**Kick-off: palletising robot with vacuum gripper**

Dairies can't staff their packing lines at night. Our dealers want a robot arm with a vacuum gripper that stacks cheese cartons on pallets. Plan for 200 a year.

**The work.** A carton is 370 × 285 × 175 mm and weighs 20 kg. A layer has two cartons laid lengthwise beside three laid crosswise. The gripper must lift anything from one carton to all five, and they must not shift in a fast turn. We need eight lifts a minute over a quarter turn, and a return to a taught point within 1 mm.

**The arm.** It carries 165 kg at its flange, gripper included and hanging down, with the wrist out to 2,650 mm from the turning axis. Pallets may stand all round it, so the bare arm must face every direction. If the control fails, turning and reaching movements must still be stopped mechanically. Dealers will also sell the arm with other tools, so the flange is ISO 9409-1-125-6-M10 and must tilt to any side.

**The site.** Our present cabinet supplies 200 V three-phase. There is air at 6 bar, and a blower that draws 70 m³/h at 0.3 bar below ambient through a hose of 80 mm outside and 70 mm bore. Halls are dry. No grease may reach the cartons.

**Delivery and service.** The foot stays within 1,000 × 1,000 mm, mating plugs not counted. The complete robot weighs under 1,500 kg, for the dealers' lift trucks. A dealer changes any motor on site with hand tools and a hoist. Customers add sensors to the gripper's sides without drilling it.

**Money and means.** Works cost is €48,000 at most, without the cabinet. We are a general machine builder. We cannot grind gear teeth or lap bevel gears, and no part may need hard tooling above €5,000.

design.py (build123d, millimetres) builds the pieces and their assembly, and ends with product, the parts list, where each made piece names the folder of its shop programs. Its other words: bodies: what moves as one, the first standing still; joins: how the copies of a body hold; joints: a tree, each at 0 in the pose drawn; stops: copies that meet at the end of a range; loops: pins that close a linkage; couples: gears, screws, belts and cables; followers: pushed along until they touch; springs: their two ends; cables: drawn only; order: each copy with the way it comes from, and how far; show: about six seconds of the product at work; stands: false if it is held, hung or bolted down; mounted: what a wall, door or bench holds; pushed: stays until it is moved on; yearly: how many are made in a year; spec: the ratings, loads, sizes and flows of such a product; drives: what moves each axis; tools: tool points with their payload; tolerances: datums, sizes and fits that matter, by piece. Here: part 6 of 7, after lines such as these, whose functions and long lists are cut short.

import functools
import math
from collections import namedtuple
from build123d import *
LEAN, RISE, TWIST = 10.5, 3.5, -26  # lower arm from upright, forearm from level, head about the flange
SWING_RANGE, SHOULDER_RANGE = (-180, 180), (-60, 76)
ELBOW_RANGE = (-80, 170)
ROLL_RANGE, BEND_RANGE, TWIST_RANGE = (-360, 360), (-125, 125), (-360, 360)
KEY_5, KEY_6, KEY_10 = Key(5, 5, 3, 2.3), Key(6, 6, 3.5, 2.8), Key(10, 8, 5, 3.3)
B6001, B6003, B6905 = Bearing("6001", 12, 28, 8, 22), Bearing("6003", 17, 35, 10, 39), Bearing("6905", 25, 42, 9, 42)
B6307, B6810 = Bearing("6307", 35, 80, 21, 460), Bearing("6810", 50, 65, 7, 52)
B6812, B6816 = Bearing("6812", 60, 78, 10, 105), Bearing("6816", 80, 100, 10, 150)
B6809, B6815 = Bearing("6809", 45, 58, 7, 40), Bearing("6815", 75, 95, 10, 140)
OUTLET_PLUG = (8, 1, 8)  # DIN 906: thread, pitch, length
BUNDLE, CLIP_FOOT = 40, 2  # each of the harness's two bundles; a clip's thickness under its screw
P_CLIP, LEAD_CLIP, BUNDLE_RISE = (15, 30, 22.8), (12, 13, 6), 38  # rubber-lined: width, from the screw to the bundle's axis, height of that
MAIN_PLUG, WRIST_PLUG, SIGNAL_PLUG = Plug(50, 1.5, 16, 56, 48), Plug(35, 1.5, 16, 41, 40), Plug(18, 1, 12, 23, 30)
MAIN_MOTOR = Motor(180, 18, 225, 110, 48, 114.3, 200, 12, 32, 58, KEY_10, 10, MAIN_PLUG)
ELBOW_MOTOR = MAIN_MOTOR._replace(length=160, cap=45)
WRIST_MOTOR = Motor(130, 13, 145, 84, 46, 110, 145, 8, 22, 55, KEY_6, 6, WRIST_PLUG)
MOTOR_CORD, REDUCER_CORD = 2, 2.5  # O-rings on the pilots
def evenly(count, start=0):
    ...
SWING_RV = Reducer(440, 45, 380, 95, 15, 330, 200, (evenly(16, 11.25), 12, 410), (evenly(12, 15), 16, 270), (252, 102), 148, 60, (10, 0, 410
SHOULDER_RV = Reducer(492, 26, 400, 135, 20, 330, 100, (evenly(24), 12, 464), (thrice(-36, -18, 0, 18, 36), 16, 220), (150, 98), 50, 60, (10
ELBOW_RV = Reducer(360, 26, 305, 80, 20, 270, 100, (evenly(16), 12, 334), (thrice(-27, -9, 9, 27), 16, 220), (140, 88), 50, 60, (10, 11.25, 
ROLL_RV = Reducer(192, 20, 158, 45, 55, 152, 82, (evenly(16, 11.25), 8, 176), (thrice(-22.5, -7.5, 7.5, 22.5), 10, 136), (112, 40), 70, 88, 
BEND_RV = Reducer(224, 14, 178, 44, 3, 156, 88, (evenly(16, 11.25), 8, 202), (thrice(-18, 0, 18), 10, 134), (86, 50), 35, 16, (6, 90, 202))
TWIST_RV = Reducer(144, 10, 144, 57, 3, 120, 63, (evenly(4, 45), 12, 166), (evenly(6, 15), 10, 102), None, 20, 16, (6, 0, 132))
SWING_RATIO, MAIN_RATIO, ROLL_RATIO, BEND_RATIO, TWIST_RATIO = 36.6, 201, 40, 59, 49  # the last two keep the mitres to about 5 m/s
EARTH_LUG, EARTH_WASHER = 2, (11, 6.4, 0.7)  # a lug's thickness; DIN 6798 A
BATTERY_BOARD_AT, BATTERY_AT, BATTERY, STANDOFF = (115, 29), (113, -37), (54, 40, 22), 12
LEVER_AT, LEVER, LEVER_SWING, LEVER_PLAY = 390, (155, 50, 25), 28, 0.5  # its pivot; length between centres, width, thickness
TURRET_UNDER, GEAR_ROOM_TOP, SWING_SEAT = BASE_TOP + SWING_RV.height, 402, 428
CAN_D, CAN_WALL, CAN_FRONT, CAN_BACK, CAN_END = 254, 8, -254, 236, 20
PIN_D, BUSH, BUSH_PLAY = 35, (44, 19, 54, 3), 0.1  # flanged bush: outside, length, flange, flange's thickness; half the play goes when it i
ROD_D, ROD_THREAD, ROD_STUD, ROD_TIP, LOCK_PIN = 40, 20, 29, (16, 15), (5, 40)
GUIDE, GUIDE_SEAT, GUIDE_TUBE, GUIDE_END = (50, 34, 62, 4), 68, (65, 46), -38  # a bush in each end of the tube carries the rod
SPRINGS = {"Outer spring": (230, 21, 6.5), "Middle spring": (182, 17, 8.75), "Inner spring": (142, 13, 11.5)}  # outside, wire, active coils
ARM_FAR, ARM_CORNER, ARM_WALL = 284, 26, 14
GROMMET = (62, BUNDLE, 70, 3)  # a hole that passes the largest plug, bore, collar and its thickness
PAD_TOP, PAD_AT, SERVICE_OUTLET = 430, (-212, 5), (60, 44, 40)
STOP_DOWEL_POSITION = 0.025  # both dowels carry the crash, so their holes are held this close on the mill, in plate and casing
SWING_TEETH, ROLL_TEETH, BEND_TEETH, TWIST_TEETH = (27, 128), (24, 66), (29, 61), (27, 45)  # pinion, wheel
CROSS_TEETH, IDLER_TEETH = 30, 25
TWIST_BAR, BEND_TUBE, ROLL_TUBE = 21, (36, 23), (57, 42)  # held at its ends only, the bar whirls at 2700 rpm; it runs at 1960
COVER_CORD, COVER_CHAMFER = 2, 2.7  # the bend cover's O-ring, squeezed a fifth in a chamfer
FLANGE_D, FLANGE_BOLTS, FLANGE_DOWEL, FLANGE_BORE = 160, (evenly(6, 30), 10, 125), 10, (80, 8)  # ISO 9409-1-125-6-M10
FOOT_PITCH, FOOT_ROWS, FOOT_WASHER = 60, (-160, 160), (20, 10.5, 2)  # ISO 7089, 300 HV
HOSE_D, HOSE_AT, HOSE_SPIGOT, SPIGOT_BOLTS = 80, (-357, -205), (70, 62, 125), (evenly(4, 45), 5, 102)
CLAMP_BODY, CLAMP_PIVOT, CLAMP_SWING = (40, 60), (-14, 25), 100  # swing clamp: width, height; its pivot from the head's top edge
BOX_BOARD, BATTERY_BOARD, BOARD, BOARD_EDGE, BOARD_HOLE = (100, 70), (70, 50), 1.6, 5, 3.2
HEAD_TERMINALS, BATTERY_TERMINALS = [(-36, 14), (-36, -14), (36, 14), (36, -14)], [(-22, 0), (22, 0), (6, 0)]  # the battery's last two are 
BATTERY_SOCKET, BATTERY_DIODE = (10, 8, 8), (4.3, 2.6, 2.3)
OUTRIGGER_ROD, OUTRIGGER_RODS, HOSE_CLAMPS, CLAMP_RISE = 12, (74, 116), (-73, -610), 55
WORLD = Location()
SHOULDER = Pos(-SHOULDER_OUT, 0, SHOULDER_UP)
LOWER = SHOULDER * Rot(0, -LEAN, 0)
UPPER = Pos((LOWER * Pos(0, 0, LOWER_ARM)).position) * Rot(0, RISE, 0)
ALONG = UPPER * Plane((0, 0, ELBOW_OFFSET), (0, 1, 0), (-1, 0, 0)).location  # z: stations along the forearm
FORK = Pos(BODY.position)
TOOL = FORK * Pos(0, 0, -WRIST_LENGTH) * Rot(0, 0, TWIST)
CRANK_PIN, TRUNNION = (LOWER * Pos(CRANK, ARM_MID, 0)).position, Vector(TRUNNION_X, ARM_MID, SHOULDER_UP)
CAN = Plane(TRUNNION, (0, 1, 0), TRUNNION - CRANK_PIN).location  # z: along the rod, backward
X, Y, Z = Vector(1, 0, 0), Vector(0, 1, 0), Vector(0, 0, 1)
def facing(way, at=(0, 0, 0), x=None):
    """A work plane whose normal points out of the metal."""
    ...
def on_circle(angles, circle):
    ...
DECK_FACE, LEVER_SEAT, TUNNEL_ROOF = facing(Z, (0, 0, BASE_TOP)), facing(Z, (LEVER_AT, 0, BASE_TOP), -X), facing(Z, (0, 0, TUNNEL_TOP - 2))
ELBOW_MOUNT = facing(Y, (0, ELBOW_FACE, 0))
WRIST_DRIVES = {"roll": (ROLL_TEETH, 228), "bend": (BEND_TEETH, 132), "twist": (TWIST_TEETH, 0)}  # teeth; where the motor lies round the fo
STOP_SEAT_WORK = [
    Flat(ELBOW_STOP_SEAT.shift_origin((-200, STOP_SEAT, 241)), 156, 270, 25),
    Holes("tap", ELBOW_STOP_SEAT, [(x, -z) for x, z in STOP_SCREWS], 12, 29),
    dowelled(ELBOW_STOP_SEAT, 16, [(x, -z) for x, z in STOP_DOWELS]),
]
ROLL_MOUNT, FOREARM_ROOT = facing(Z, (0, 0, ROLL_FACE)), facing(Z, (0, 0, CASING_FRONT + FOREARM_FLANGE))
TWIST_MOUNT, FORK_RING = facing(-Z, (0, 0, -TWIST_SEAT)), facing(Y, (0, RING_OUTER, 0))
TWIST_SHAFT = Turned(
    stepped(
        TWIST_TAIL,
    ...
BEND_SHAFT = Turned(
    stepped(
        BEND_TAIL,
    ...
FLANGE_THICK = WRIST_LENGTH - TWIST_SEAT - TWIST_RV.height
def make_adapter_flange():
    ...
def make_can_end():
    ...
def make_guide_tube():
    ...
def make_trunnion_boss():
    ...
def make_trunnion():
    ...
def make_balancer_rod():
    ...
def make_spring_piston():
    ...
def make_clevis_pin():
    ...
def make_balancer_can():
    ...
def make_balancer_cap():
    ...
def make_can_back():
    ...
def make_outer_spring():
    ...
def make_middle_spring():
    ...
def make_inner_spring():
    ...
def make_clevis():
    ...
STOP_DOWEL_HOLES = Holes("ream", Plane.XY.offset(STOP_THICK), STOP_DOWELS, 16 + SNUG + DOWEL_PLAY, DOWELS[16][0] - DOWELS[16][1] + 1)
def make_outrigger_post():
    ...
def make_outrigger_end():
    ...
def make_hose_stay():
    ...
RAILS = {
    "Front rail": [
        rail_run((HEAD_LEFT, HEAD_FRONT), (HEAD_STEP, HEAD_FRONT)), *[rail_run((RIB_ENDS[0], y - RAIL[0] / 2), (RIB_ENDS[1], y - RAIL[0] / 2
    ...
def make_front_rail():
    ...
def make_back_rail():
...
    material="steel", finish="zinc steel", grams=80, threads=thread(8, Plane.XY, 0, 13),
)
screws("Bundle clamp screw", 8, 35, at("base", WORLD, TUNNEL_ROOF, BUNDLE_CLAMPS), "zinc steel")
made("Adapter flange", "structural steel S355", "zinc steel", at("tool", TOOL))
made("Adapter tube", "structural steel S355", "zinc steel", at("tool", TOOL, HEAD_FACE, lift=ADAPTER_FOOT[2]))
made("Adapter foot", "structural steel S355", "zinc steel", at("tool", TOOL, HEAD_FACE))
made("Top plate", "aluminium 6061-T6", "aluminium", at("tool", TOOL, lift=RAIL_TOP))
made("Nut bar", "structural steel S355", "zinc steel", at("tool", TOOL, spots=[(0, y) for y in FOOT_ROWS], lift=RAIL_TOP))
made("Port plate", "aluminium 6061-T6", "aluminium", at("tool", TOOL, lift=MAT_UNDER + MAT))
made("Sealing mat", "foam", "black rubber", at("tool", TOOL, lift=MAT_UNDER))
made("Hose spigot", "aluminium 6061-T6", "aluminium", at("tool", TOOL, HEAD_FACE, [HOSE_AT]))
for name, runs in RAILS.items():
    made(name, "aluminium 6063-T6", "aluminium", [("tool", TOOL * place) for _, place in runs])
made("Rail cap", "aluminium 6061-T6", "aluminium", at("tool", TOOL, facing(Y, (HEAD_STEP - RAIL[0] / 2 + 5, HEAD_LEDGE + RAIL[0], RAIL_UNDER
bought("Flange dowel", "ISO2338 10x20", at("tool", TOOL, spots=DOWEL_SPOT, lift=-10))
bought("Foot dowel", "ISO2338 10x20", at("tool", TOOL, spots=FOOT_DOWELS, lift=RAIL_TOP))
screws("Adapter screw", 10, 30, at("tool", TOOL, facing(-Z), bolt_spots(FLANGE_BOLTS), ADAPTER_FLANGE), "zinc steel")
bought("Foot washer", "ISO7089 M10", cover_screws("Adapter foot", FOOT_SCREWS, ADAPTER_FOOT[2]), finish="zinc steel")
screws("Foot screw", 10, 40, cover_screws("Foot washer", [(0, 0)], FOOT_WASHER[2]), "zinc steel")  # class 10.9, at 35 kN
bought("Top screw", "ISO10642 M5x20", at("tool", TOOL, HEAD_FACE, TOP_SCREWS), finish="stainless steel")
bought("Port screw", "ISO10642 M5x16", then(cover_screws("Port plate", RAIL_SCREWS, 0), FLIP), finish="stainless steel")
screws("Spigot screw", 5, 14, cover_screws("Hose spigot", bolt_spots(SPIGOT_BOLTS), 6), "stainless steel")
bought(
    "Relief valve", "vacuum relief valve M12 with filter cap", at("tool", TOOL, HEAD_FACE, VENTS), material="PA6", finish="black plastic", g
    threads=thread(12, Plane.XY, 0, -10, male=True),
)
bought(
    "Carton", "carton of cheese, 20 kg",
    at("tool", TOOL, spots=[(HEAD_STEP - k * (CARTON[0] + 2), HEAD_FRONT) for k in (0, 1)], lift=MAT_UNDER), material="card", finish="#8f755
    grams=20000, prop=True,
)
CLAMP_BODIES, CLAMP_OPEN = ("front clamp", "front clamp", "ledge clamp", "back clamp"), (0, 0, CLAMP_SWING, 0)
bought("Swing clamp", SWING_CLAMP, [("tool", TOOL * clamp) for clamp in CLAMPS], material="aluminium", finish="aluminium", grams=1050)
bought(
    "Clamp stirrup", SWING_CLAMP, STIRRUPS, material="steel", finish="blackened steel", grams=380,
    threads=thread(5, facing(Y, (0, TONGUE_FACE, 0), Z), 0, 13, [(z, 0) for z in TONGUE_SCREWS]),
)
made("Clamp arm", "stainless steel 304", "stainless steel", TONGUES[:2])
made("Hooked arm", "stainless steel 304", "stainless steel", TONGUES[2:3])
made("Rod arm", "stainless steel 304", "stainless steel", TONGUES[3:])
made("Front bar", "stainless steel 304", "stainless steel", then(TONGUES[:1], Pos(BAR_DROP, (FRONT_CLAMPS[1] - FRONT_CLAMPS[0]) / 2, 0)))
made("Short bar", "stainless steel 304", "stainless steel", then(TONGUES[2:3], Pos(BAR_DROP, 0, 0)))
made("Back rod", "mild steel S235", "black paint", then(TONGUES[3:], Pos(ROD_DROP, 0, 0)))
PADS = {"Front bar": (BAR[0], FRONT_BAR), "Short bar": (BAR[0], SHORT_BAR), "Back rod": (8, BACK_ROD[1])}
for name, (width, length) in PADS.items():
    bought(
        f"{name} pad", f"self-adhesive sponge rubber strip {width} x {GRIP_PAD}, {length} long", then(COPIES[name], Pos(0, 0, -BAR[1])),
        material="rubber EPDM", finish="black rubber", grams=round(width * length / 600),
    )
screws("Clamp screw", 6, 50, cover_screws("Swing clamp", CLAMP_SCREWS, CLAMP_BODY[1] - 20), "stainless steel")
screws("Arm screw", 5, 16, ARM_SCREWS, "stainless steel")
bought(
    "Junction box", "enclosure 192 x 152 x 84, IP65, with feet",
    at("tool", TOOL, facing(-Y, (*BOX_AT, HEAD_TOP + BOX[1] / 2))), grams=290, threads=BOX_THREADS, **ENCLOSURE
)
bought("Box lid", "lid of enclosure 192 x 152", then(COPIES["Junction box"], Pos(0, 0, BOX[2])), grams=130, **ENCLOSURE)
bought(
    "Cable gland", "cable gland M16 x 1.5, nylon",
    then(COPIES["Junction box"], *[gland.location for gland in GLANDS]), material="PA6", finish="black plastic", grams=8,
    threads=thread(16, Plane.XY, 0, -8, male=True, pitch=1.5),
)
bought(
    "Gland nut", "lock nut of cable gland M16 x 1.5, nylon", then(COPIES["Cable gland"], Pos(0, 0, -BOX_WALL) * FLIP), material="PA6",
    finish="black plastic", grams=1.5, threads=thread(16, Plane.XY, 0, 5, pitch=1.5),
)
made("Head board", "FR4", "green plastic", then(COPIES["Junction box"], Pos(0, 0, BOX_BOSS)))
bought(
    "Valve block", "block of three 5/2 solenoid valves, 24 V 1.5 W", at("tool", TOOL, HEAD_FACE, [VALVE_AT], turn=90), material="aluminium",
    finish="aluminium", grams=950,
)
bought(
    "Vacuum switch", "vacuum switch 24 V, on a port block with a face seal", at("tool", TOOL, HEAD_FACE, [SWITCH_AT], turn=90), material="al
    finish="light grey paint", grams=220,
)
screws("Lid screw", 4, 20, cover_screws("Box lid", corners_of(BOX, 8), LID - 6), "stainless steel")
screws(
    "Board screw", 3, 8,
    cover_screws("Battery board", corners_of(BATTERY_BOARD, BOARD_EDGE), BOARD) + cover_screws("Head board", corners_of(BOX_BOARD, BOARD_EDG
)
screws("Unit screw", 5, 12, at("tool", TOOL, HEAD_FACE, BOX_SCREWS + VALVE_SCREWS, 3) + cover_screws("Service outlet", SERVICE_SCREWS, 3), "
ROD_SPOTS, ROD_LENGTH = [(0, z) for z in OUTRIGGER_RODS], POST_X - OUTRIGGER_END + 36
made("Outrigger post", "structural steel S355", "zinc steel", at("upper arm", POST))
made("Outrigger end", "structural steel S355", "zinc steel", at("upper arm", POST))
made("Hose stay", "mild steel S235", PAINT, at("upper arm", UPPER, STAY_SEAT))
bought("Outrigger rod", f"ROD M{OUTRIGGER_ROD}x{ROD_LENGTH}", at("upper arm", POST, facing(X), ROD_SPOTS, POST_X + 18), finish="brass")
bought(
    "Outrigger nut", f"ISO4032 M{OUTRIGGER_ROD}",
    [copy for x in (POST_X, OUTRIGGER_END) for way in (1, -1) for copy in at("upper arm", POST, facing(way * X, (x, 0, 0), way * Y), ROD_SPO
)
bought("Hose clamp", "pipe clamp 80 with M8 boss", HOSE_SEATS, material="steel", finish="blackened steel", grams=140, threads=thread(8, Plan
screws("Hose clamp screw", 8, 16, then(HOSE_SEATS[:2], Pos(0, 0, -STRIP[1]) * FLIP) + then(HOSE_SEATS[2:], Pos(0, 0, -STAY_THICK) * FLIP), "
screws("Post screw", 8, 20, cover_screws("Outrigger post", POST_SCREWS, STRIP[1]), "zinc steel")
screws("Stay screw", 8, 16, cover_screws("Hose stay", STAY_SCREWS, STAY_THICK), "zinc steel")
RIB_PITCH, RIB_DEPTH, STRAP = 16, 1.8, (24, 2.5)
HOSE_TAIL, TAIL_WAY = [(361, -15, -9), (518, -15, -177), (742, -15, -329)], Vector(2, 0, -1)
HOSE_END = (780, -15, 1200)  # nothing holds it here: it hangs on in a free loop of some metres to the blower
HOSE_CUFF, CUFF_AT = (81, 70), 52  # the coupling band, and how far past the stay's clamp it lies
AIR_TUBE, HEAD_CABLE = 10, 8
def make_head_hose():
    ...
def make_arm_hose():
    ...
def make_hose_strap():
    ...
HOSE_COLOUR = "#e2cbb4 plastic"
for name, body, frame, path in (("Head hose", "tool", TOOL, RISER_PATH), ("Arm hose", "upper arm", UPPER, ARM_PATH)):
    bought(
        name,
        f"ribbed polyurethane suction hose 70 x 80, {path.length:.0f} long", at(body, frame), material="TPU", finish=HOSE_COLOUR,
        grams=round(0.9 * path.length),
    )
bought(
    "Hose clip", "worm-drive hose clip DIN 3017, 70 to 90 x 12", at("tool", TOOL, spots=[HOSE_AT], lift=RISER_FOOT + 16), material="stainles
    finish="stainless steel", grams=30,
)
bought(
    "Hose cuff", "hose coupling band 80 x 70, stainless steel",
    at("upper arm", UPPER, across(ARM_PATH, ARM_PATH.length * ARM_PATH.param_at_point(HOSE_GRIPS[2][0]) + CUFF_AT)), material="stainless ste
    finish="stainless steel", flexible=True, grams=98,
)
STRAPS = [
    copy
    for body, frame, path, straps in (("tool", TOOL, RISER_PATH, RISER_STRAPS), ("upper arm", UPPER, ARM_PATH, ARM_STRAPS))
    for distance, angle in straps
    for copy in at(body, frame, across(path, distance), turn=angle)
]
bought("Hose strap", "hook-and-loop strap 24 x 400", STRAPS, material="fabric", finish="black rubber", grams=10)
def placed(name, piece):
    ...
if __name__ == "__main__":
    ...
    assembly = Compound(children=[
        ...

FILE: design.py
        *placed("Bearing 6905 outer ring", outer_ring(B6905)),  # Bearing 6905 outer ring
        *placed("Bearing 6810 inner ring", inner_ring(B6810)),  # Bearing 6810 inner ring
        *placed("Bearing 6810 outer ring", outer_ring(B6810)),  # Bearing 6810 outer ring
        *placed("Bearing 6809 inner ring", inner_ring(B6809)),  # Bearing 6809 inner ring
        *placed("Bearing 6809 outer ring", outer_ring(B6809)),  # Bearing 6809 outer ring
        *placed("Bearing 6816 inner ring", inner_ring(B6816)),  # Bearing 6816 inner ring
        *placed("Bearing 6816 outer ring", outer_ring(B6816)),  # Bearing 6816 outer ring
        *placed("Bearing 6815 inner ring", inner_ring(B6815)),  # Bearing 6815 inner ring
        *placed("Bearing 6815 outer ring", outer_ring(B6815)),  # Bearing 6815 outer ring
        *placed("Bearing 6307 inner ring", inner_ring(B6307)),  # Bearing 6307 inner ring
        *placed("Bearing 6307 outer ring", outer_ring(B6307)),  # Bearing 6307 outer ring
        *placed("Bearing 6812 inner ring", inner_ring(B6812)),  # Bearing 6812 inner ring
        *placed("Bearing 6812 outer ring", outer_ring(B6812)),  # Bearing 6812 outer ring
        *placed("Bearing 6003 inner ring", inner_ring(B6003)),  # Bearing 6003 inner ring
        *placed("Bearing 6003 outer ring", outer_ring(B6003)),  # Bearing 6003 outer ring
        *placed("Bearing 6001 inner ring", inner_ring(B6001)),  # Bearing 6001 inner ring
        *placed("Bearing 6001 outer ring", outer_ring(B6001)),  # Bearing 6001 outer ring
        *placed("Main stator", motor_stator(MAIN_MOTOR)),  # Main stator
        *placed("Main brake", motor_brake(MAIN_MOTOR)),  # Main brake
        *placed("Main encoder", motor_encoder(MAIN_MOTOR)),  # Main encoder
        *placed("Main rotor", motor_rotor(MAIN_MOTOR)),  # Main rotor
        *placed("Elbow stator", motor_stator(ELBOW_MOTOR)),  # Elbow stator
        *placed("Elbow brake", motor_brake(ELBOW_MOTOR)),  # Elbow brake
        *placed("Elbow encoder", motor_encoder(ELBOW_MOTOR)),  # Elbow encoder
        *placed("Elbow rotor", motor_rotor(ELBOW_MOTOR)),  # Elbow rotor
        *placed("Wrist stator", motor_stator(WRIST_MOTOR)),  # Wrist stator
        *placed("Wrist brake", motor_brake(WRIST_MOTOR)),  # Wrist brake
        *placed("Wrist encoder", motor_encoder(WRIST_MOTOR)),  # Wrist encoder
        *placed("Wrist rotor", motor_rotor(WRIST_MOTOR)),  # Wrist rotor
        *placed("Main power plug", cable_plug(MAIN_PLUG)),  # Main power plug
        *placed("Wrist power plug", cable_plug(WRIST_PLUG)),  # Wrist power plug
        *placed("Encoder plug", cable_plug(SIGNAL_PLUG)),  # Encoder plug
        *placed("Swing motor screw", cap_screw(12, 30)),  # Swing motor screw
        *placed("Main motor screw", cap_screw(12, 35)),  # Main motor screw
        *placed("Elbow motor screw", cap_screw(12, 40)),  # Elbow motor screw
        *placed("Wrist motor screw", cap_screw(8, 30)),  # Wrist motor screw
        *placed("Main motor O-ring", o_ring(MAIN_MOTOR.pilot, MOTOR_CORD)),  # Main motor O-ring
        *placed("Wrist motor O-ring", o_ring(WRIST_MOTOR.pilot, MOTOR_CORD)),  # Wrist motor O-ring
        *placed("Swing reducer case", reducer_case(SWING_RV)),  # Swing reducer case
        *placed("Swing reducer carrier", reducer_carrier(SWING_RV, 110)),  # Swing reducer carrier
        *placed("Swing reducer input", reducer_input(SWING_RV, 112)),  # Swing reducer input
        *placed("Swing O-ring", o_ring(SWING_RV.body, REDUCER_CORD)),  # Swing O-ring
        *placed("Shoulder reducer case", reducer_case(SHOULDER_RV)),  # Shoulder reducer case
        *placed("Shoulder reducer carrier", reducer_carrier(SHOULDER_RV, 40)),  # Shoulder reducer carrier
        *placed("Shoulder reducer input", reducer_input(SHOULDER_RV, MAIN_MOTOR.shaft, KEY_10)),  # Shoulder reducer input
        *placed("Shoulder O-ring", o_ring(SHOULDER_RV.body, REDUCER_CORD)),  # Shoulder O-ring
        *placed("Elbow reducer case", reducer_case(ELBOW_RV)),  # Elbow reducer case
        *placed("Elbow reducer carrier", reducer_carrier(ELBOW_RV, 40)),  # Elbow reducer carrier
        *placed("Elbow reducer input", reducer_input(ELBOW_RV, ELBOW_MOTOR.shaft, KEY_10)),  # Elbow reducer input
        *placed("Elbow O-ring", o_ring(ELBOW_RV.body, REDUCER_CORD)),  # Elbow O-ring
        *placed("Roll reducer case", reducer_case(ROLL_RV)),  # Roll reducer case
        *placed("Roll reducer carrier", reducer_carrier(ROLL_RV, ROLL_TUBE[1])),  # Roll reducer carrier
        *placed("Roll reducer input", make_roll_input()),  # Roll reducer input
        *placed("Roll O-ring", o_ring(ROLL_RV.body, REDUCER_CORD)),  # Roll O-ring
        *placed("Bend reducer case", reducer_case(BEND_RV)),  # Bend reducer case
        *placed("Bend reducer carrier", reducer_carrier(BEND_RV, 54, through=True)),  # Bend reducer carrier
        *placed("Bend reducer input", reducer_input(BEND_RV, stub=BEND_STUB)),  # Bend reducer input
        *placed("Twist reducer case", reducer_case(TWIST_RV)),  # Twist reducer case
        *placed("Twist reducer carrier", reducer_carrier(TWIST_RV, OUTLET_PLUG[0])),  # Twist reducer carrier
        *placed("Twist reducer input", reducer_input(TWIST_RV, stub=TWIST_STUB)),  # Twist reducer input
        *placed("Swing case screw", cap_screw(12, 65)),  # Swing case screw
        *placed("Shoulder case screw", cap_screw(12, 50)),  # Shoulder case screw
        *placed("Elbow case screw", cap_screw(12, 50)),  # Elbow case screw
        *placed("Roll case screw", cap_screw(8, 40)),  # Roll case screw
        *placed("Twist case screw", cap_screw(12, 30)),  # Twist case screw
        *placed("Bend case screw", cap_screw(8, 35)),  # Bend case screw
        *placed("Bend cover screw", cap_screw(8, 35)),  # Bend cover screw
        *placed("Cover O-ring", o_ring(BEND_RV.body + 3, COVER_CORD)),  # Cover O-ring
        *placed("Swing carrier screw", cap_screw(16, 60)),  # Swing carrier screw
        *placed("Shoulder carrier screw", cap_screw(16, 60)),  # Shoulder carrier screw
        *placed("Elbow carrier screw", cap_screw(16, 60)),  # Elbow carrier screw
        *placed("Roll carrier screw", cap_screw(10, 35)),  # Roll carrier screw
        *placed("Bend carrier screw", cap_screw(10, 50)),  # Bend carrier screw
        *placed("Twist carrier screw", cap_screw(10, 30)),  # Twist carrier screw
        *placed("Balancer can", make_balancer_can()),  # Balancer can
        *placed("Can end", make_can_end()),  # Can end
        *placed("Can back", make_can_back()),  # Can back
        *placed("Guide tube", make_guide_tube()),  # Guide tube
        *placed("Trunnion boss", make_trunnion_boss()),  # Trunnion boss
        *placed("Trunnion", make_trunnion()),  # Trunnion
        *placed("Balancer cap", make_balancer_cap()),  # Balancer cap
        *placed("Balancer rod", make_balancer_rod()),  # Balancer rod
        *placed("Spring piston", make_spring_piston()),  # Spring piston
        *placed("Clevis", make_clevis()),  # Clevis
        *placed("Clevis pin", make_clevis_pin()),  # Clevis pin
        *placed("Outer spring", make_outer_spring()),  # Outer spring
        *placed("Middle spring", make_middle_spring()),  # Middle spring
        *placed("Inner spring", make_inner_spring()),  # Inner spring
        *placed("Guide bush", flanged_bush(ROD_D, GUIDE)),  # Guide bush
        *placed("Lock pin", make_lock_pin()),  # Lock pin
        *placed("Pivot bush", flanged_bush(PIN_D, BUSH)),  # Pivot bush
        *placed("Piston nut", make_piston_nut()),  # Piston nut
        *placed("Guide screw", cap_screw(8, 20)),  # Guide screw
        *placed("Keeper screw", cap_screw(6, 16)),  # Keeper screw
        *placed("Cap screw", cap_screw(6, 10)),  # Cap screw
        *placed("Battery board", make_battery_board()),  # Battery board
        *placed("Battery socket", board_part(BATTERY_SOCKET)),  # Battery socket
        *placed("Battery diode", board_part(BATTERY_DIODE)),  # Battery diode
        *placed("Battery pack", eared_box(BATTERY, 4, BATTERY[0] / 2 + 6, 4)),  # Battery pack
        *placed("Standoff", nut(3, 5.5, STANDOFF)),  # Standoff
        *placed("Base connector", base_connector((8, 16, 22, 2, 3), (2.5, 10, 92, 3, 2))),  # Base connector
        *placed("Signal connector", base_connector((1.6, 7, 5.5, 4, 15), (6, 0, 96, 1, 2))),  # Signal connector
        *placed("Service outlet", make_service_outlet()),  # Service outlet
        *placed("Head cable plug", cable_plug(SIGNAL_PLUG)),  # Head cable plug
        *placed("Connector screw", cap_screw(4, 8)),  # Connector screw
        *placed("Battery screw", cap_screw(4, 8)),  # Battery screw
        *placed("Standoff screw", cap_screw(3, 10)),  # Standoff screw
        *placed("Earth washer", ring(*EARTH_WASHER[:2], 0, EARTH_WASHER[2])),  # Earth washer
        *placed("Earth lug", make_earth_lug()),  # Earth lug
        *placed("Earth screw", cap_screw(6, 20)),  # Earth screw
        *placed("Earth nut", nut(6, 10, 5.2)),  # Earth nut
        *placed("Trunk grommet", make_trunk_grommet()),  # Trunk grommet
        *placed("Trunk clip", p_clip(BUNDLE, *P_CLIP)),  # Trunk clip
        *placed("Lead clip", p_clip(HEAD_CABLE, *LEAD_CLIP)),  # Lead clip
        *placed("Clip screw", cap_screw(6, 12)),  # Clip screw
        *placed("Bundle clamp", pipe_clamp(BUNDLE, BUNDLE_RISE)),  # Bundle clamp
        *placed("Bundle clamp screw", cap_screw(8, 35)),  # Bundle clamp screw
        *placed("Adapter flange", make_adapter_flange()),  # Adapter flange
        *placed("Adapter tube", make_adapter_tube()),  # Adapter tube
        *placed("Adapter foot", make_adapter_foot()),  # Adapter foot
        *placed("Top plate", make_top_plate()),  # Top plate
        *placed("Nut bar", make_nut_bar()),  # Nut bar
        *placed("Port plate", make_port_plate()),  # Port plate
        *placed("Sealing mat", make_sealing_mat()),  # Sealing mat
        *placed("Hose spigot", make_hose_spigot()),  # Hose spigot
        *placed("Front rail", make_front_rail()),  # Front rail
        *placed("Back rail", make_back_rail()),  # Back rail
        *placed("Left rail", make_left_rail()),  # Left rail
        *placed("Step rail", make_step_rail()),  # Step rail
        *placed("Ledge rail", make_ledge_rail()),  # Ledge rail
        *placed("Right rail", make_right_rail()),  # Right rail
        *placed("Rail cap", make_rail_cap()),  # Rail cap
        *placed("Flange dowel", plain_rod(FLANGE_DOWEL, 0, 20)),  # Flange dowel
        *placed("Foot dowel", plain_rod(10, 0, 20)),  # Foot dowel
        *placed("Adapter screw", cap_screw(10, 30)),  # Adapter screw
        *placed("Foot washer", ring(*FOOT_WASHER[:2], 0, FOOT_WASHER[2])),  # Foot washer
        *placed("Foot screw", cap_screw(10, 40)),  # Foot screw
        *placed("Top screw", sunk_screw(5, 20)),  # Top screw
        *placed("Port screw", sunk_screw(5, 16)),  # Port screw
        *placed("Spigot screw", cap_screw(5, 14)),  # Spigot screw
        *placed("Relief valve", make_relief_valve()),  # Relief valve
        *placed("Carton", make_carton()),  # Carton
        *placed("Swing clamp", make_swing_clamp()),  # Swing clamp
        *placed("Clamp stirrup", make_clamp_stirrup()),  # Clamp stirrup
        *placed("Clamp arm", make_clamp_arm()),  # Clamp arm
        *placed("Hooked arm", make_hooked_arm()),  # Hooked arm
        *placed("Rod arm", make_rod_arm()),  # Rod arm
        *placed("Front bar", make_front_bar()),  # Front bar
        *placed("Short bar", make_short_bar()),  # Short bar
        *placed("Back rod", make_back_rod()),  # Back rod
        *placed("Front bar pad", grip_pad(*PADS["Front bar"])),  # Front bar pad
        *placed("Short bar pad", grip_pad(*PADS["Short bar"])),  # Short bar pad
        *placed("Back rod pad", grip_pad(*PADS["Back rod"])),  # Back rod pad
        *placed("Clamp screw", cap_screw(6, 50)),  # Clamp screw
        *placed("Arm screw", cap_screw(5, 16)),  # Arm screw
        *placed("Junction box", make_junction_box()),  # Junction box
        *placed("Box lid", make_box_lid()),  # Box lid
        *placed("Cable gland", make_cable_gland()),  # Cable gland
        *placed("Gland nut", nut(16, 22, 5)),  # Gland nut
        *placed("Head board", make_head_board()),  # Head board
        *placed("Valve block", make_valve_block()),  # Valve block
        *placed("Vacuum switch", make_vacuum_switch()),  # Vacuum switch
        *placed("Lid screw", cap_screw(4, 20)),  # Lid screw
        *placed("Board screw", cap_screw(3, 8)),  # Board screw
        *placed("Unit screw", cap_screw(5, 12)),  # Unit screw
        *placed("Outrigger post", make_outrigger_post()),  # Outrigger post
        *placed("Outrigger end", make_outrigger_end()),  # Outrigger end
        *placed("Hose stay", make_hose_stay()),  # Hose stay
        *placed("Outrigger rod", plain_rod(OUTRIGGER_ROD, -ROD_LENGTH, 0)),  # Outrigger rod
        *placed("Outrigger nut", nut(OUTRIGGER_ROD, 18, 10.8)),  # Outrigger nut
        *placed("Hose clamp", pipe_clamp(HOSE_D, CLAMP_RISE)),  # Hose clamp
        *placed("Hose clamp screw", cap_screw(8, 16)),  # Hose clamp screw
        *placed("Post screw", cap_screw(8, 20)),  # Post screw
        *placed("Stay screw", cap_screw(8, 16)),  # Stay screw
        *placed("Head hose", make_head_hose()),  # Head hose
        *placed("Arm hose", make_arm_hose()),  # Arm hose
        *placed("Hose clip", make_hose_clip()),  # Hose clip
        *placed("Hose cuff", ring(HOSE_CUFF[0], HOSE_D - 0.4, -HOSE_CUFF[1] / 2, HOSE_CUFF[1] / 2)),  # Hose cuff
        *placed("Hose strap", make_hose_strap()),  # Hose strap
    ])

# ================================================================ how it holds together, moves, is wired and is assembled
def named(name, *numbers):
    return [f"{name}-{k}" for k in numbers or range(1, len(COPIES[name]) + 1)]


def plain(value):
    """Vectors and tuples as lists."""
    if isinstance(value, dict):
        return {key: plain(v) for key, v in value.items()}
    if isinstance(value, Vector):
        return [round(v, 6) for v in value]
    return [plain(v) for v in value] if isinstance(value, (list, tuple)) else value


BODIES = {}
for name in COPIES:
    for copy in named(name):
        BODIES.setdefault(copy_of(copy)[0], []).append(copy)


def motor_unit(axis):
    motor = MOTORS[axis][0]
    number = [other for other in MOTORS if MOTORS[other][0] == motor].index(axis) + 1
    return [f"{MOTOR_KINDS[motor][0]} {part}-{number}" for part in ("stator", "rotor", "brake", "encoder")]


def reducer_unit(axis):
    return [f"{axis.title()} reducer {part}-1" for part in ("input", "carrier", "case")]


def bearing_unit(bearing, number=1):
    return [f"Bearing {bearing.name} {side} ring-{number}" for side in ("inner", "outer")]


# Liquid gasket seals the faces of carriers, forearm, bearing sleeve, cartridges, twist reducer, gear cover and vacuum chamber; they are listed as screwed only
RING_SEATS = {ring: seat for bearing, uses in BEARINGS.items() for k, use in enumerate(uses) for ring, seat in zip(bearing_unit(bearing, k + 1), use[1:])}
# The nested wheels' outer rings slide (H6): the wave washer loads the whole row, and no pressing force goes through balls
SLIDING_RINGS = [bearing_unit(B6905, 2)[1], *[bearing_unit(bearing)[1] for bearing in (B6905, B6810, B6809, B6816, B6815)]]
JOINS = [
    *[[ring, seat, "press"] for ring, seat in RING_SEATS.items() if ring not in SLIDING_RINGS],
    *[[copy, seat, "press"] for copy, seat in PRESSED],
    *[[bush, seat, "press"] for bush, seat in zip(named("Pivot bush"), ("Turret-1", "Trunnion bracket-1", "Lower arm-1", "Lower arm-1"))],
    *[[gear, seat, "press"] for gear, seat in zip(named("Bend mitre"), ("Bend tube-1", "Bend reducer input-1"))],
    *[[gear, seat, "press"] for gear, seat in zip(named("Twist mitre"), ("Twist shaft-1", *named("Cross shaft"), "Twist reducer input-1"))],
    *[[bush, "Guide tube-1", "press"] for bush in named("Guide bush")],
    *[[pin, boss, "press"] for pin, boss in zip(named("Trunnion"), named("Trunnion boss"))],
    *[[pin, "Top plate-1", "press"] for pin in named("Foot dowel")],
    ["Lock pin-1", "Clevis-1", "press"],
    ["Buffer post-1", "Turret-1", "press"],
    ["Idler pin-1", "Wrist fork-1", "press"],
    ["Flange dowel-1", "Tool flange-1", "press"],
    ["Hub cap-1", "Twist wheel-1", "press"],
    ["Sleeve flange-1", "Cable sleeve-1", "press"],
    ["Grease baffle-1", "Forearm-1", "glue"],  # retaining compound
    ["Dog sleeve-1", "Swing dog-1", "glue"],
    ["Rail cap-1", "Step rail-1", "glue"],
    *[[piece, "Battery board-1", "glue"] for piece in named("Battery socket") + named("Battery diode")],  # soldered
    *[[grommet, "Lower arm-1", "snap"] for grommet in named("Trunk grommet")],
    *[[piece, "Balancer can-1", "weld"] for piece in ("Can end-1", "Can back-1", *named("Trunnion boss"))],
    *[[piece, "Adapter tube-1", "weld"] for piece in ("Adapter flange-1", "Adapter foot-1")],
    ["Sealing mat-1", "Port plate-1", "glue"],
    *[[f"{name} pad-1", f"{name}-1", "glue"] for name in PADS],
    ["Head hose-1", "Hose spigot-1", "press"],  # pushed on by hand; it is the clip that presses it
    ["Hose clip-1", "Head hose-1", "clamp"],
    *[[clamp, "Arm hose-1", "clamp"] for clamp in named("Hose clamp") + named("Hose cuff")],
    *[[strap, "Head hose-1" if copy_of(strap)[0] == "tool" else "Arm hose-1", "tie"] for strap in named("Hose strap")],
]
TOLERANCES = {
    **{
        piece: {"features": [{"at": reamed.plane.from_local_coords((x, y, -reamed.d / 2)), "size": "H7", "position": STOP_DOWEL_POSITION} for x, y in reamed.spots]}
        for piece, reamed in (("Elbow casing", STOP_SEAT_WORK[-1]), ("Elbow stop", STOP_DOWEL_HOLES))
    },
    "together": [["Turret", "Trunnion bracket"]],  # screwed together while the two dowels' holes are reamed; they stay a pair
}


# ---------------------------------------------------------------- joints and gearing
def hinge(name, on, moves, place, limits=None, pose=0):
    """A hinge about the z of a place; its range is counted from the pose as drawn."""
    joint = {"name": name, "type": "hinge", "on": on, "moves": moves, "at": place.position, "axis": place.z_axis.direction}
    return {**joint, "range": [limit - pose for limit in limits]} if limits else joint


def spindle(on, copy):
    body, place = copy_of(copy)
    return hinge(body, on, body, place)


CLAMP_NUMBERS = (1, 3, 4)  # two actuators on one valve swing the front bar; its joint and drive name the first only
# Swing, roll, bend and twist have the bare arm's ranges; with head and hose on, the controller narrows them
JOINTS = [
    hinge("swing", "base", "turret", Pos(0, 0, TURRET_UNDER), SWING_RANGE),
    hinge("shoulder", "turret", "lower arm", SHOULDER * facing(-Y).location, SHOULDER_RANGE, LEAN),
    hinge("elbow", "lower arm", "upper arm", UPPER * ELBOW_MOUNT.location, ELBOW_RANGE, LEAN + RISE),
    hinge("roll", "upper arm", "wrist body", ALONG * ROLL_MOUNT.location, ROLL_RANGE),
    hinge("bend", "wrist body", "wrist fork", FORK * FORK_RING.location, BEND_RANGE, -90 - RISE) | {"after": {"shoulder": 0, "roll": 0}},
    hinge("twist", "wrist fork", "tool", TOOL * Pos(0, 0, FLANGE_THICK), TWIST_RANGE, TWIST) | {"after": {"shoulder": 0, "roll": 0, "bend": 0}},
    *[spindle(link, motor_unit(axis)[1]) for axis, (_, link, *_) in MOTORS.items()],
    spindle("turret", "Swing reducer input-1"),
    spindle("upper arm", "Roll reducer input-1"),
    spindle("wrist body", "Bearing 6307 inner ring-1"),
    spindle("wrist fork", "Bend reducer input-1"),
    spindle("wrist body", "Bearing 6003 inner ring-2"),
    spindle("upper arm", "Bearing 6810 inner ring-1"),
    spindle("upper arm", "Bearing 6905 inner ring-1"),
    spindle("wrist body", "Bearing 6003 inner ring-1"),
    *[spindle("wrist fork", copy) for copy in ("Cross gear-1", "Bearing 6001 outer ring-1", "Bearing 6003 inner ring-4", "Twist reducer input-1")],
    hinge("stop lever", "base", "stop lever", LEVER_SEAT.location, (-LEVER_SWING, LEVER_SWING)),
    hinge("balancer", "turret", "balancer", facing(Y, TRUNNION).location),
    {
        "name": "balancer rod", "type": "slide", "on": "balancer", "moves": "balancer rod", "at": (CAN * Pos(0, 0, CAN_FRONT)).position,
        "axis": -CAN.z_axis.direction,
    },
    *[
        hinge(CLAMP_BODIES[k - 1], "tool", CLAMP_BODIES[k - 1], TOOL * CLAMPS[k - 1] * CLAMP_AXIS.location * FLIP, (0, CLAMP_SWING), CLAMP_OPEN[k - 1])
        for k in CLAMP_NUMBERS
    ],
]


def spline_tooth(axis, shaft):
    splines, start, end = shaft.splines[0]
    return then(SHAFTS[axis], facing(X, (splines.module * splines.teeth / 2, 0, (start + end) / 2), Z).location)[0]


KEYED = {"bend wheel": spline_tooth("bend", BEND_SHAFT), "cross gear": copy_of("Gear key-1"), "twist wheel": spline_tooth("twist", TWIST_SHAFT)}
LOOPS = [{"between": [body, gear], "at": key.position, "axis": key.x_axis.direction} for gear, (body, key) in KEYED.items()]
LOOPS.append({"between": ["balancer rod", "lower arm"], "at": CRANK_PIN, "axis": Y})


def reduction(axis, ratio):
    between = reducer_unit(axis)[:2]
    return {"follows": copy_of(between[0])[0], "drive": axis, "ratio": ratio, "between": between, "unit": True}


def mesh(follower, driver, ratio):
    return {"follows": copy_of(follower)[0], "drive": copy_of(driver)[0], "ratio": ratio, "between": [follower, driver]}


COUPLES = [
    reduction("swing", SWING_RATIO),
    reduction("shoulder", MAIN_RATIO),
    reduction("elbow", MAIN_RATIO),
    reduction("roll", ROLL_RATIO),
    reduction("bend", BEND_RATIO),
    reduction("twist", -TWIST_RATIO),
    mesh("Swing pinion-1", "Centre gear-1", SWING_TEETH[1] / SWING_TEETH[0]),
    mesh("Bend mitre-1", "Bend mitre-2", 1 / BEND_RATIO - 1),  # the teeth are one to one, but the input is counted from the fork
    mesh("Twist mitre-3", "Twist mitre-4", -1),
    mesh("Idler gear-1", "Cross gear-2", -CROSS_TEETH / IDLER_TEETH),
    mesh("Cross gear-1", "Idler gear-1", -IDLER_TEETH / CROSS_TEETH),
    mesh("Twist mitre-1", "Twist mitre-2", 1),
    *[mesh(f"{axis.title()} pinion-1", f"{axis.title()} wheel-1", teeth[1] / teeth[0]) for axis, (teeth, _) in WRIST_DRIVES.items()],
]
RATINGS = {
    "swing": (3100, 7800, 110), "shoulder": (5400, 13000, 110), "elbow": (4400, 11000, 110), "roll": (950, 2300, 175), "bend": (1050, 2600, 150),
    "twist": (520, 1300, 240),
}
DRIVES = [
    {"joint": axis, "by": motor_unit(axis)[:2], "rated": rated, "peak": peak, "speed": speed, "brake": True} for axis, (rated, peak, speed) in RATINGS.items()
]
DRIVES[4]["with"], DRIVES[5]["with"] = "roll", "bend"  # the twist motor turns with the roll as well as the bend
DRIVES += [{"joint": CLAMP_BODIES[k - 1], "by": [f"Swing clamp-{k}", f"Clamp stirrup-{k}"], "rated": 40, "peak": 40, "speed": 200} for k in CLAMP_NUMBERS]


# ---------------------------------------------------------------- harness and air
def via(body, frame, *points):
    return [(body, (frame * Pos(point)).position) for point in points]


def into(copy, z, run=25, spot=(0, 0)):
    """The last two points of a lead that goes straight down into a copy."""
    return via(*copy_of(copy), (*spot, z + run), (*spot, z))


def headings(points):
    """At each point a cable heads between its neighbours, more toward the nearer, and it leaves its ends straight."""
    runs = [b[1] - a[1] for a, b in zip(points, points[1:])]
    return [way.normalized() for way in (runs[0], *[a / a.length**2 + b / b.length**2 for a, b in zip(runs, runs[1:])], runs[-1])]


def lead(d, finish, *stretches):
    points = [point for stretch in stretches for point in stretch]
    return {"d": d, "finish": finish, "through": [[*point, way] for point, way in zip(points, headings(points))]}


def clipped(copy, size=P_CLIP):
    width, reach, height = size
    return via(*copy_of(copy), *[(-reach, side * width / 2, height) for side in (-1, 1)])


def in_grommet(number):
    return via(*copy_of(f"Trunk grommet-{number}"), (0, 0, GROMMET[3]), (0, 0, -ARM_WALL - GROMMET[3]))


def up_the_sleeve(number, y):
    """From its clamp in the base, a bundle has 0.7 m to twist in before it reaches its clip on the turret."""
    clamp = via(*copy_of(f"Bundle clamp-{number}"), (10, 0, BUNDLE_RISE), (-10, 0, BUNDLE_RISE))
    return clamp + via("base", WORLD, (95, y, 115), (26, y, 141), (0, y, 205), (0, y, 220)) + via("turret", WORLD, (0, y, 405), (0, y, 420))

# The harness is one loom without a joint, from the base's connectors to the motors' plugs; the plugs pass the arm's holes one by one before the
# split grommets go in. Its loops have the length for the whole range of shoulder and elbow. The elbow's arches over the hub cover to the casing's roof,
# clear of the gap in which stop and twist motor pass the lower arm
TURRET_WAY = [*up_the_sleeve(1, -21), *via("turret", WORLD, (24, -28, 482), (85, -50, 508)), *clipped("Trunk clip-2")]
ARM_WAY = [
    *up_the_sleeve(2, 21),
    *via("turret", WORLD, (30, 24, 476), (90, 26, 494)),
    *clipped("Trunk clip-1")[::-1],
    *via("turret", WORLD, (210, 34, 595), (205, 48, 675), (125, 58, 695), (78, 60, 630), (72, 60, 550), (2, 68, 501), (-67, 79, 555), (-58, 79, 655)),
    *via("lower arm", LOWER, (209, 72, 98), (150, 61, 182), (86, 84, 227)),
    *in_grommet(1),
    *via("lower arm", LOWER, (66, 214, 257), (36, 215, 540), (36, 215, 740)),
    *in_grommet(2)[::-1],
    *via("lower arm", LOWER, (195, 260, 827), (186, 322, 871)),
    *clipped("Trunk clip-5")[::-1],
    *via("lower arm", LOWER, (25, 345, 1200)),
    *via("upper arm", UPPER, (-115, 385, 230), (-235, 270, 385)),
    *clipped("Trunk clip-4"),
    *via("upper arm", UPPER, (-105, 86, 413), (15, 102, 385), (115, 104, 305), (180, 96, 150)),
    *clipped("Trunk clip-3")[::-1],
    *via("upper arm", UPPER, (195, -20, 30)),
]


def bundled(way, u, v):
    """One lead of a bundle, this far off its middle."""
    points, side = [], Y
    for (body, point), heading in zip(way, headings(way)):
        side = (side - heading * side.dot(heading)).normalized()
        points.append((body, point + side * u + heading.cross(side) * v))
    return points


TURRET_LEADS = [bundled(TURRET_WAY, *spot) for spot in on_circle(evenly(4, 90), 21.5)]
ARM_LEADS = [bundled(ARM_WAY, *spot) for spot in [(0, 0), *on_circle(evenly(9), 28)]]


def from_base(connector, *spot):
    return into(connector, -18, -15, spot)[::-1]


def plugged(axis, k):
    plug, link, place = SOCKETS[axis][k]
    return via(link, place, (0, 0, plug.length + 14), (0, 0, plug.length))


def along_the_hose(side):
    return [point for body, strap in STRAPS[::-1] for point in via(body, strap, *[((HOSE_D + AIR_TUBE) / 2 + 1, side, z) for z in (14, -14)])]


def on_arm(*points):
    return via("upper arm", UPPER, *points)


def on_head(*points):
    return via("tool", TOOL, *points)


def from_board(x, y, gland):
    return into("Head board-1", BOARD, 2, (x, y))[::-1] + via(*copy_of(f"Cable gland-{gland}"), *[(0, 0, z) for z in (-10, -8, 25, 31)])


SHEATH, GREY, BLUE, ORANGE, EARTH = "black rubber", "#8c9496 plastic", "#2f7fb8 plastic", "#c8551e plastic", "#8db32a plastic"
MOTOR_LEADS = {  # for power and encoder: diameter, place on its connector, way in its bundle, and the way on to its plug
    "swing": ((18, (0, 12), TURRET_LEADS[0], [(218, -83, 546), (219, -130, 598)]), (8, (-8, 20), TURRET_LEADS[1], [(203, -96, 555), (150, -149, 671)])),
    "shoulder": (
        (18, (0, -22), TURRET_LEADS[2], [(239, -122, 497), (113, -270, 494), (-60, -274, 456), (-229, -265, 422)]),
        (12, (-8, 0), TURRET_LEADS[3], [(221, -76, 605), (110, -224, 688), (45, -268, 580), (-19, -285, 493), (-182, -300, 425), (-280, -317, 490)]),
    ),
    "elbow": (
        (15, (0, 22), ARM_LEADS[0], [(106, -149, 64), (-24, -157, 103), (-119, -162, 60), (-117, -189, -88), (-71, -192, -199), (-18, -144, -204)]),
        (8, (-8, -20), ARM_LEADS[2], [(125, -165, 80), (-29, -178, 99), (-105, -180, 50), (-78, -203, -98), (-46, -215, -185), (0, -175, -185)]),
    ),
    "roll": (
        (11, (0, -22), ARM_LEADS[1], [(140, -154, 137), (-29, -212, 117), (-80, -213, 228), (-36, -219, 298)]),
        (8, (8, -20), ARM_LEADS[4], [(110, -143, 105), (62, -196, 221), (36, -182, 305)]),
    ),
    "bend": (
        (11, (0, -22), ARM_LEADS[3], [(110, -151, 92), (-42, -200, 84), (-60, -225, 135), (-36, -215, 175)]),
        (8, (8, 0), ARM_LEADS[6], [(139, -150, 102), (72, -180, 144), (43, -171, 173)]),
    ),
    "twist": (
        (11, (0, 22), ARM_LEADS[5], [(170, -65, 65), (150, -50, 140), (118, 56, 291), (67, 69, 407), (9, 73, 400)]),
        (8, (8, 20), ARM_LEADS[8], [(184, -60, 129), (144, 70, 297), (86, 74, 373)]),
    ),
}


def motor_leads(axis):
    """Two motors share each power connector."""
    link, sources = MOTORS[axis][1], (f"Base connector-{list(MOTORS).index(axis) // 2 + 1}", "Signal connector-1")
    return [
        lead(d, GREY if d == 12 else SHEATH, from_base(sources[k], *spot), way, via(link, WORLD if link == "turret" else UPPER, *rest), plugged(axis, k))
        for k, (d, spot, way, rest) in enumerate(MOTOR_LEADS[axis])
    ]


def from_lug(number):
    return via(*EARTHS[number - 1], (12, 0, 3.4), (24, 0, 3.4))


def from_outlet(k, start):
    return via("upper arm", COPIES["Service outlet"][0][1] * SERVICE_PORTS[k].location, (0, 0, start), (0, 0, start + 8))


def to_outlet(z):
    return via(*COPIES["Service outlet"][0], (SERVICE_OUTLET[0] / 2 + 20, 0, z), (SERVICE_OUTLET[0] / 2, 0, z))


CLAMP_AIR = [
    [(150, -190, -190), (110, 0, -155), (0, 70, -168), (-200, -80, -175)], [(190, -190, -180)], [(300, -169, -188), (388, 38, -136)],
    [(270, -120, -185), (340, -10, -180)],
]
# Service loops on the top plate, behind the junction box: tube and cable draw on them through the straps as the wrist turns
AIR_LOOP = [(-296, -250, -150), (-262, -200, -192), (-255, -90, -197), (-212, -48, -197), (-172, -90, -197), (-196, -220, -195), (-232, -285, -175)]
CABLE_LOOP = [(-290, -232, -138), (-250, -170, -150), (-238, -60, -150), (-196, -22, -146), (-156, -60, -165), (-180, -170, -165), (-215, -245, -140)]
CABLES = [
    *[cable for axis in MOTORS for cable in motor_leads(axis)],
    lead(HEAD_CABLE, SHEATH, from_base("Signal connector-1", -8, 36), ARM_LEADS[9], on_arm((107, -129, 96), (-30, -147, 110)), to_outlet(15)),
    lead(AIR_TUBE, SHEATH, from_base("Signal connector-1", 0, 48), ARM_LEADS[7], on_arm((116, -135, 112), (-30, -158, 118)), to_outlet(27)),
    lead(6, EARTH, from_lug(1), via("base", WORLD, (398, 84, 88), (370, 55, 60), (372, 10, 50)), from_base("Base connector-3", 0, -50)[::-1]),
    *[
        lead(6, EARTH, from_base(f"Base connector-{k + 1}", 0, y), via(*copy_of(f"Base connector-{k}"), (25, y, -55)), from_base(f"Base connector-{k}", 0, y)[::-1])
        for k, y in ((1, -50), (2, 50))
    ],
    lead(6, EARTH, from_lug(2), via("base", WORLD, (441, 182, 86), (440, 218, 52)), from_lug(3)[::-1]),
    lead(4, SHEATH, into("Battery pack-1", BATTERY[2], 18)[::-1], into("Battery socket-1", BATTERY_SOCKET[2], 18)),
    lead(5, SHEATH, into("Battery board-1", BOARD, 30, BATTERY_TERMINALS[0])[::-1], into("Signal connector-1", -18, -25, (8, 36))),
    lead(HOSE_D - RIB_DEPTH, HOSE_COLOUR, into("Hose strap-6", 12, 2)[::-1], into("Hose strap-7", -12, -2)),
    lead(HOSE_D - RIB_DEPTH, HOSE_COLOUR, on_arm(HOSE_TAIL[-1], TAIL_WAY + HOSE_TAIL[-1]), via("base", Pos(HOSE_END), (-4, 0, 1), (0, 0, 0))),
    lead(
        AIR_TUBE, BLUE,
        from_outlet(1, 16), on_arm((-161, -140, 261), (-185, -138, 388), (-262, -96, 560)), along_the_hose(-4.5),
        on_head(
            *AIR_LOOP, (-225, -329, -160), (-137, -365, -192), (-59, -370, -183), (76, -359, -132), (149, -339, -139), (227, -299, -169),
            (230, -258, -170),
        ),
    ),
    lead(
        HEAD_CABLE, GREY,
        from_outlet(0, SIGNAL_PLUG.length), on_arm((-228, -142, 208), (-262, -138, 262)), clipped("Lead clip-1", LEAD_CLIP)[::-1],
        on_arm((-236, -130, 410), (-242, -72, 529)), along_the_hose(5),
        on_head(*CABLE_LOOP, (-215, -290, -110)), from_board(*HEAD_TERMINALS[0], 1)[::-1],
    ),
    lead(6, ORANGE, from_board(*HEAD_TERMINALS[1], 2), on_head((-205, -335, -152), (-228, -370, -188), (-261, -380, -188))),
    lead(6, ORANGE, on_head((-261, -392, -188), (-172, -385, -178), (-117, -385, -174), (-62, -385, -196), (60, -385, -192), (93, -385, -188))),
    lead(6, ORANGE, on_head((133, -385, -188), (170, -375, -195), (292, -300, -198), (295, -150, -198), (420, -105, -190), (462, -100, -188))),
    lead(6, ORANGE, on_head((462, -88, -188), (445, -50, -192), (440, 120, -192), (412, 165, -188))),
    lead(
        HEAD_CABLE, GREY, from_board(*HEAD_TERMINALS[2], 3),
        on_head((127, -320, -122), (179, -322, -147), (228, -315, -119), (242, -295, -72), (242, -270, -69)),
    ),
    lead(5, SHEATH, from_board(*HEAD_TERMINALS[3], 4), on_head((120, -285, -118), (160, -275, -110))),
    *[
        lead(
            6, BLUE,
            on_head((222 + 18 * k, -214, -170 + z), *[(x, y, up + z) for x, y, up in way]),
            via("tool", TOOL * clamp, (0, 205, 30 + z), (0, 170, 30 + z)),
        )
        for k, (clamp, way) in enumerate(zip(CLAMPS, CLAMP_AIR))
        for z in (-5, 5)
    ],
]


# ---------------------------------------------------------------- order of assembly
def put(copies, travel=0, like=None):
    """A step. The copies come down their own z, or that of the copy like; up it, if the travel is negative."""
    way = copy_of(like or copies[0])[1].z_axis.direction * math.copysign(1, travel)
    return [{"put": copies, "from": way, "travel": abs(travel)} if travel else {"put": copies}]


def fit(name, travel=0, *numbers):
    """Steps for the copies of a piece: together, where they come the same way."""
    ways = {}
    for copy in named(name, *numbers):
        ways.setdefault(tuple(round(v, 3) for v in copy_of(copy)[1].z_axis.direction), []).append(copy)
    return [step for copies in ways.values() for step in put(copies, travel)]


def aside(group, travel, like, *steps):
    return [{"group": group, "steps": sum(steps, [])}, *put([f"@{group}"], travel, like)]


def fit_reducer(axis, travel, *steps):
    unit, seal = reducer_unit(axis), f"{axis.title()} O-ring"
    return aside(f"{axis} reducer", travel, unit[2], put(unit), fit(seal, -100) if seal in COPIES else [], *steps)


def fit_motor(axis, *steps):
    k = list(MOTORS).index(axis)
    size, unit = ("Main", "Wrist")[k // 3], motor_unit(axis)
    pinion = fit(f"{axis.title()} pinion", 70) if axis in PINIONS else []
    screw, first = next((name, 4 * axes.index(axis) + 1) for name, (_, axes) in MOTOR_SCREWS.items() if axis in axes)
    return aside(
        f"{axis} motor", 120, unit[0], put(unit), fit(f"{size} motor O-ring", -70, k % 3 + 1), pinion, *steps
    ) + fit(screw, 40, *range(first, first + 4))


def fit_cartridge(k):
    steps = put(bearing_unit(B6003, 2 * k), -20), put(bearing_unit(B6003, 2 * k + 1), 20), fit("Cross shaft", 90, k), fit("Twist shim", -20, k + 1)
    keyed = fit("Short key", 8, k + 1), fit("Gear key", 8, k), fit("Twist mitre", -20, k + 1)
    return aside(f"cartridge {k}", 110, f"Cartridge-{k}", fit("Cartridge", 0, k), *steps, *keyed)


def fitted_out(name, travel, part, *numbers, like=None):
    """A piece that gets its dowels, seal or sleeve on the bench."""
    return aside(name.lower() + " unit", travel, like or f"{name}-1", fit(name), fit(part, 90, *numbers))


def steps_of(*steps):
    return sum(steps, [])

# A press holds the piston down on the springs while the nut goes on and the back is welded on, and through the back's hole
# a jack pushes the rod out to be pinned
BALANCER_STEPS = steps_of(
    fit("Balancer can"),
    *[fit(name, travel) for name, travel in (("Can end", -50), ("Trunnion boss", 20), ("Trunnion", 35))],
    aside("guide", -240, "Guide tube-1", fit("Guide tube"), fit("Guide bush", 45)),
    fit("Guide screw", 25),
    *[fit(name, 510) for name in SPRINGS],
    aside("rod", -540, "Balancer rod-1", fit("Balancer rod"), fit("Clevis", -50), fit("Lock pin", 60)),
    *[fit(name, travel) for name, travel in (("Spring piston", 70), ("Piston nut", 35), ("Can back", 25), ("Balancer cap", 100), ("Cap screw", 15))],
)
HEAD_STEPS = steps_of(
    fit("Top plate"),
    fit("Foot dowel", 15),
    *[fit(name, -30) for name in (*RAILS, "Nut bar")],
    fit("Rail cap", 10),
    *[
        fit(name, travel)
        for name, travel in (
            ("Top screw", 25), ("Port plate", -30), ("Port screw", 20), ("Sealing mat", -30), ("Hose spigot", 20), ("Spigot screw", 20), ("Relief valve", 15)
        )
    ],
    *[put([f"Swing clamp-{k}", f"Clamp stirrup-{k}"], 100) for k in range(1, 5)],
    *[
        fit(name, travel)
        for name, travel in (
            ("Clamp screw", 75), ("Clamp arm", 20), ("Hooked arm", 20), ("Rod arm", 20), ("Front bar", -20), ("Short bar", -20), ("Back rod", -20),
            ("Arm screw", 20), *[(f"{bar} pad", -10) for bar in PADS],
        )
    ],
)
ORDER = steps_of(
    aside(
        "pedestal",
        0,
        "Base-1",
        fit("Turret"),
        fit("Sleeve seal", 110),
        fit("Large dowel", 20, 2, 3),
        fit_reducer(
            "swing", 140, fit("Centre gear", 30), fit("Centre gear screw", 40),
            aside("sleeve", -240, "Cable sleeve-1", fit("Cable sleeve"), fit("Sleeve O-ring", -30), fit("Sleeve flange", 20)), fit("Sleeve screw", 25),
        ),
        fit("Swing case screw", 70),
        fitted_out("Swing dog", 80, "Dog sleeve"),
        fit("Dog screw", 30),
        aside(
            "base unit", -30, "Base-1", fit("Base"), fit("Large dowel", 20, 1), put(named("Bundle clamp"), 200, "Connector plate-1"),
            *[fit(name, 120) for name in ("Bundle clamp screw", "Stop lever", "Lever screw", "Fork pocket", "Pocket screw")],
        ),
        fit("Swing carrier screw", 250),
    ),
    fit_motor("swing", fit("Large end washer", 10), fit("Swing pinion screw", 35)),
    fit_reducer("shoulder", 90),
    fit("Shoulder case screw", 55),
    fit("Outlet plug", 45, 1, 2, 9),
    fit_motor("shoulder"),
    fit("Buffer post", 30),
    fit("Stop buffer", 25),
    fit("Front buffer", 25),
    fit("Trunk clip", 10, 1, 2),
    fit("Clip screw", 15, 1, 2),
    fit("Pivot bush", 25, 1),
    fitted_out("Lower arm", 200, "Large dowel", 4, 5, like="Shoulder reducer case-1"),
    fit("Shoulder carrier screw", 190),
    fit("Pivot bush", 25, 3, 4),
    [{"group": "balancer", "steps": BALANCER_STEPS}, {"put": ["@balancer"], "turn": {"at": TRUNNION, "axis": Y, "angle": 18}, "from": Y, "travel": 400}],
    aside("bracket", -120, "Pivot bush-2", fit("Trunnion bracket"), fit("Pivot bush", 25, 2)),
    fit("Bracket dowel", 45),
    fit("Bracket screw", 55),
    fit("Clevis pin", -100),
    fit("Keeper screw", 20),
    fit("Large circlip", 10, 2),
    aside(
        "elbow", -60, "Elbow reducer case-1", fit("Elbow casing"), fit("Large dowel", 20, 6, 7), fit_reducer("elbow", 140), fit("Elbow case screw", 55),
        fit("Elbow stop dowel", 30), fit("Elbow stop", -30), fit("Elbow stop screw", 55), fit("Elbow buffer", 10), fit("Buffer screw", 50),
    ),
    fit("Elbow carrier screw", 160),
    fit_motor("elbow"),
    fit("Outlet plug", 10, 10, 11),
    fit("Wave washer", 140),
    aside(  # each wheel's bearings are pressed on at the bench; then the three slide into each other
        "twist wheel unit", 140, "Twist wheel-1", fit("Twist wheel"), fit("Hub cap", -15), put(bearing_unit(B6905, 2), 60), put(bearing_unit(B6905), -15)
    ),
    *[
        aside(f"{wheel.lower()} unit", 140, f"{wheel}-1", fit(wheel), fit(seal, 90), *[put(bearing_unit(bearing), 140) for bearing in bearings])
        for wheel, seal, bearings in (("Bend wheel", "Twist hub seal", (B6810, B6809)), ("Roll wheel", "Bend hub seal", (B6816, B6815)))
    ],
    fitted_out("Forearm", 140, "Roll hub seal"),
    fit("Forearm washer", 10),
    fit("Forearm screw", 55),
    fit("Small dowel", 15, 1),
    fit("Roll tube", 700),  # the wrist's motors go on last, so each wheel is free to turn as the pointed splines find it
    aside("baffle", 100, "Grease baffle-1", fit("Grease baffle"), fit("Roll seal", 15)),
    fit_reducer("roll", 100),
    fit("Roll case screw", 45),
    aside(
        "wrist body",
        820,
        "Bend tube-1",
        fit("Bend tube"),
        fitted_out("Bearing sleeve", 200, "Neck seal"),
        fit("Large circlip", 60, 1),
        fit("Neck shim", 60),
        put(bearing_unit(B6307), 60),
        fit("Neck ring", 60),
        fit("Bend shim", -40, 1),
        fit("Tube key", 10, 1),
        fit("Bend mitre", -40, 1),
        fit("Twist shaft", 1000),
        put(bearing_unit(B6003), 30),
        fit("Twist shim", -20, 1),
        fit("Short key", 10, 1),
        fit("Twist mitre", -20, 1),
        fitted_out("Wrist body", 250, "Small dowel", 2, like="Bend tube-1"),
    ),
    *[put([screw], 40) for screw in named("Roll carrier screw")],
    fit_motor("roll", fit("End washer", 10, 1), fit("Roll pinion screw", 55)),
    fit_motor("bend", fit("End washer", 10, 2), fit("Pinion screw", 25, 1)),
    fit_motor("twist", fit("End washer", 10, 3), fit("Pinion screw", 25, 2)),
    put(bearing_unit(B6812), 30),
    fit("Barrel seal", -15),
    fit("Outlet plug", 10, 3, 4, 5, 6),
    fit("Drain plug", 10, 1, 2, 3, 4, 5),
    fit("Wrist fork", -220),
    fit("Small dowel", 45, 3, 4, 5),
    fit_reducer("bend", -80, fit("Bend shim", -45, 2), fit("Tube key", 6, 2), fit("Bend mitre", -45, 2)),
    fit("Bend carrier screw", 70),
    *[fit(name, 40) for name in ("Bend case screw", "Cover O-ring", "Bend cover", "Bend cover screw")],
    fit("Outlet plug", 60, 7, 8),
    fit_cartridge(1),
    fit_cartridge(2),
    fit("Cartridge screw", 55),
    aside(  # built at the bench and pressed in by its pin, so no pressing force goes through balls
        "idler unit", 55, "Idler gear-1", fit("Idler gear"), put(bearing_unit(B6001), -15), fit("Idler pin", -30), put(bearing_unit(B6001, 2), 25)
    ),
    *[fit(name, 35) for name in ("Idler circlip", "Cross gear", "Gear circlip", "Gear cover", "Gear cover screw")],
    fit_reducer("twist", 40, fit("Drain plug", 10, 6), fit("Twist shim", -20, 4), fit("Short key", 8, 4), fit("Twist mitre", -20, 4)),
    fit("Twist case screw", 35),
    fitted_out("Tool flange", -20, "Small dowel", 6),
    *[fit(name, travel) for name, travel in (("Twist carrier screw", 45), ("Flange dowel", -15), ("Grease nipple", 10))],
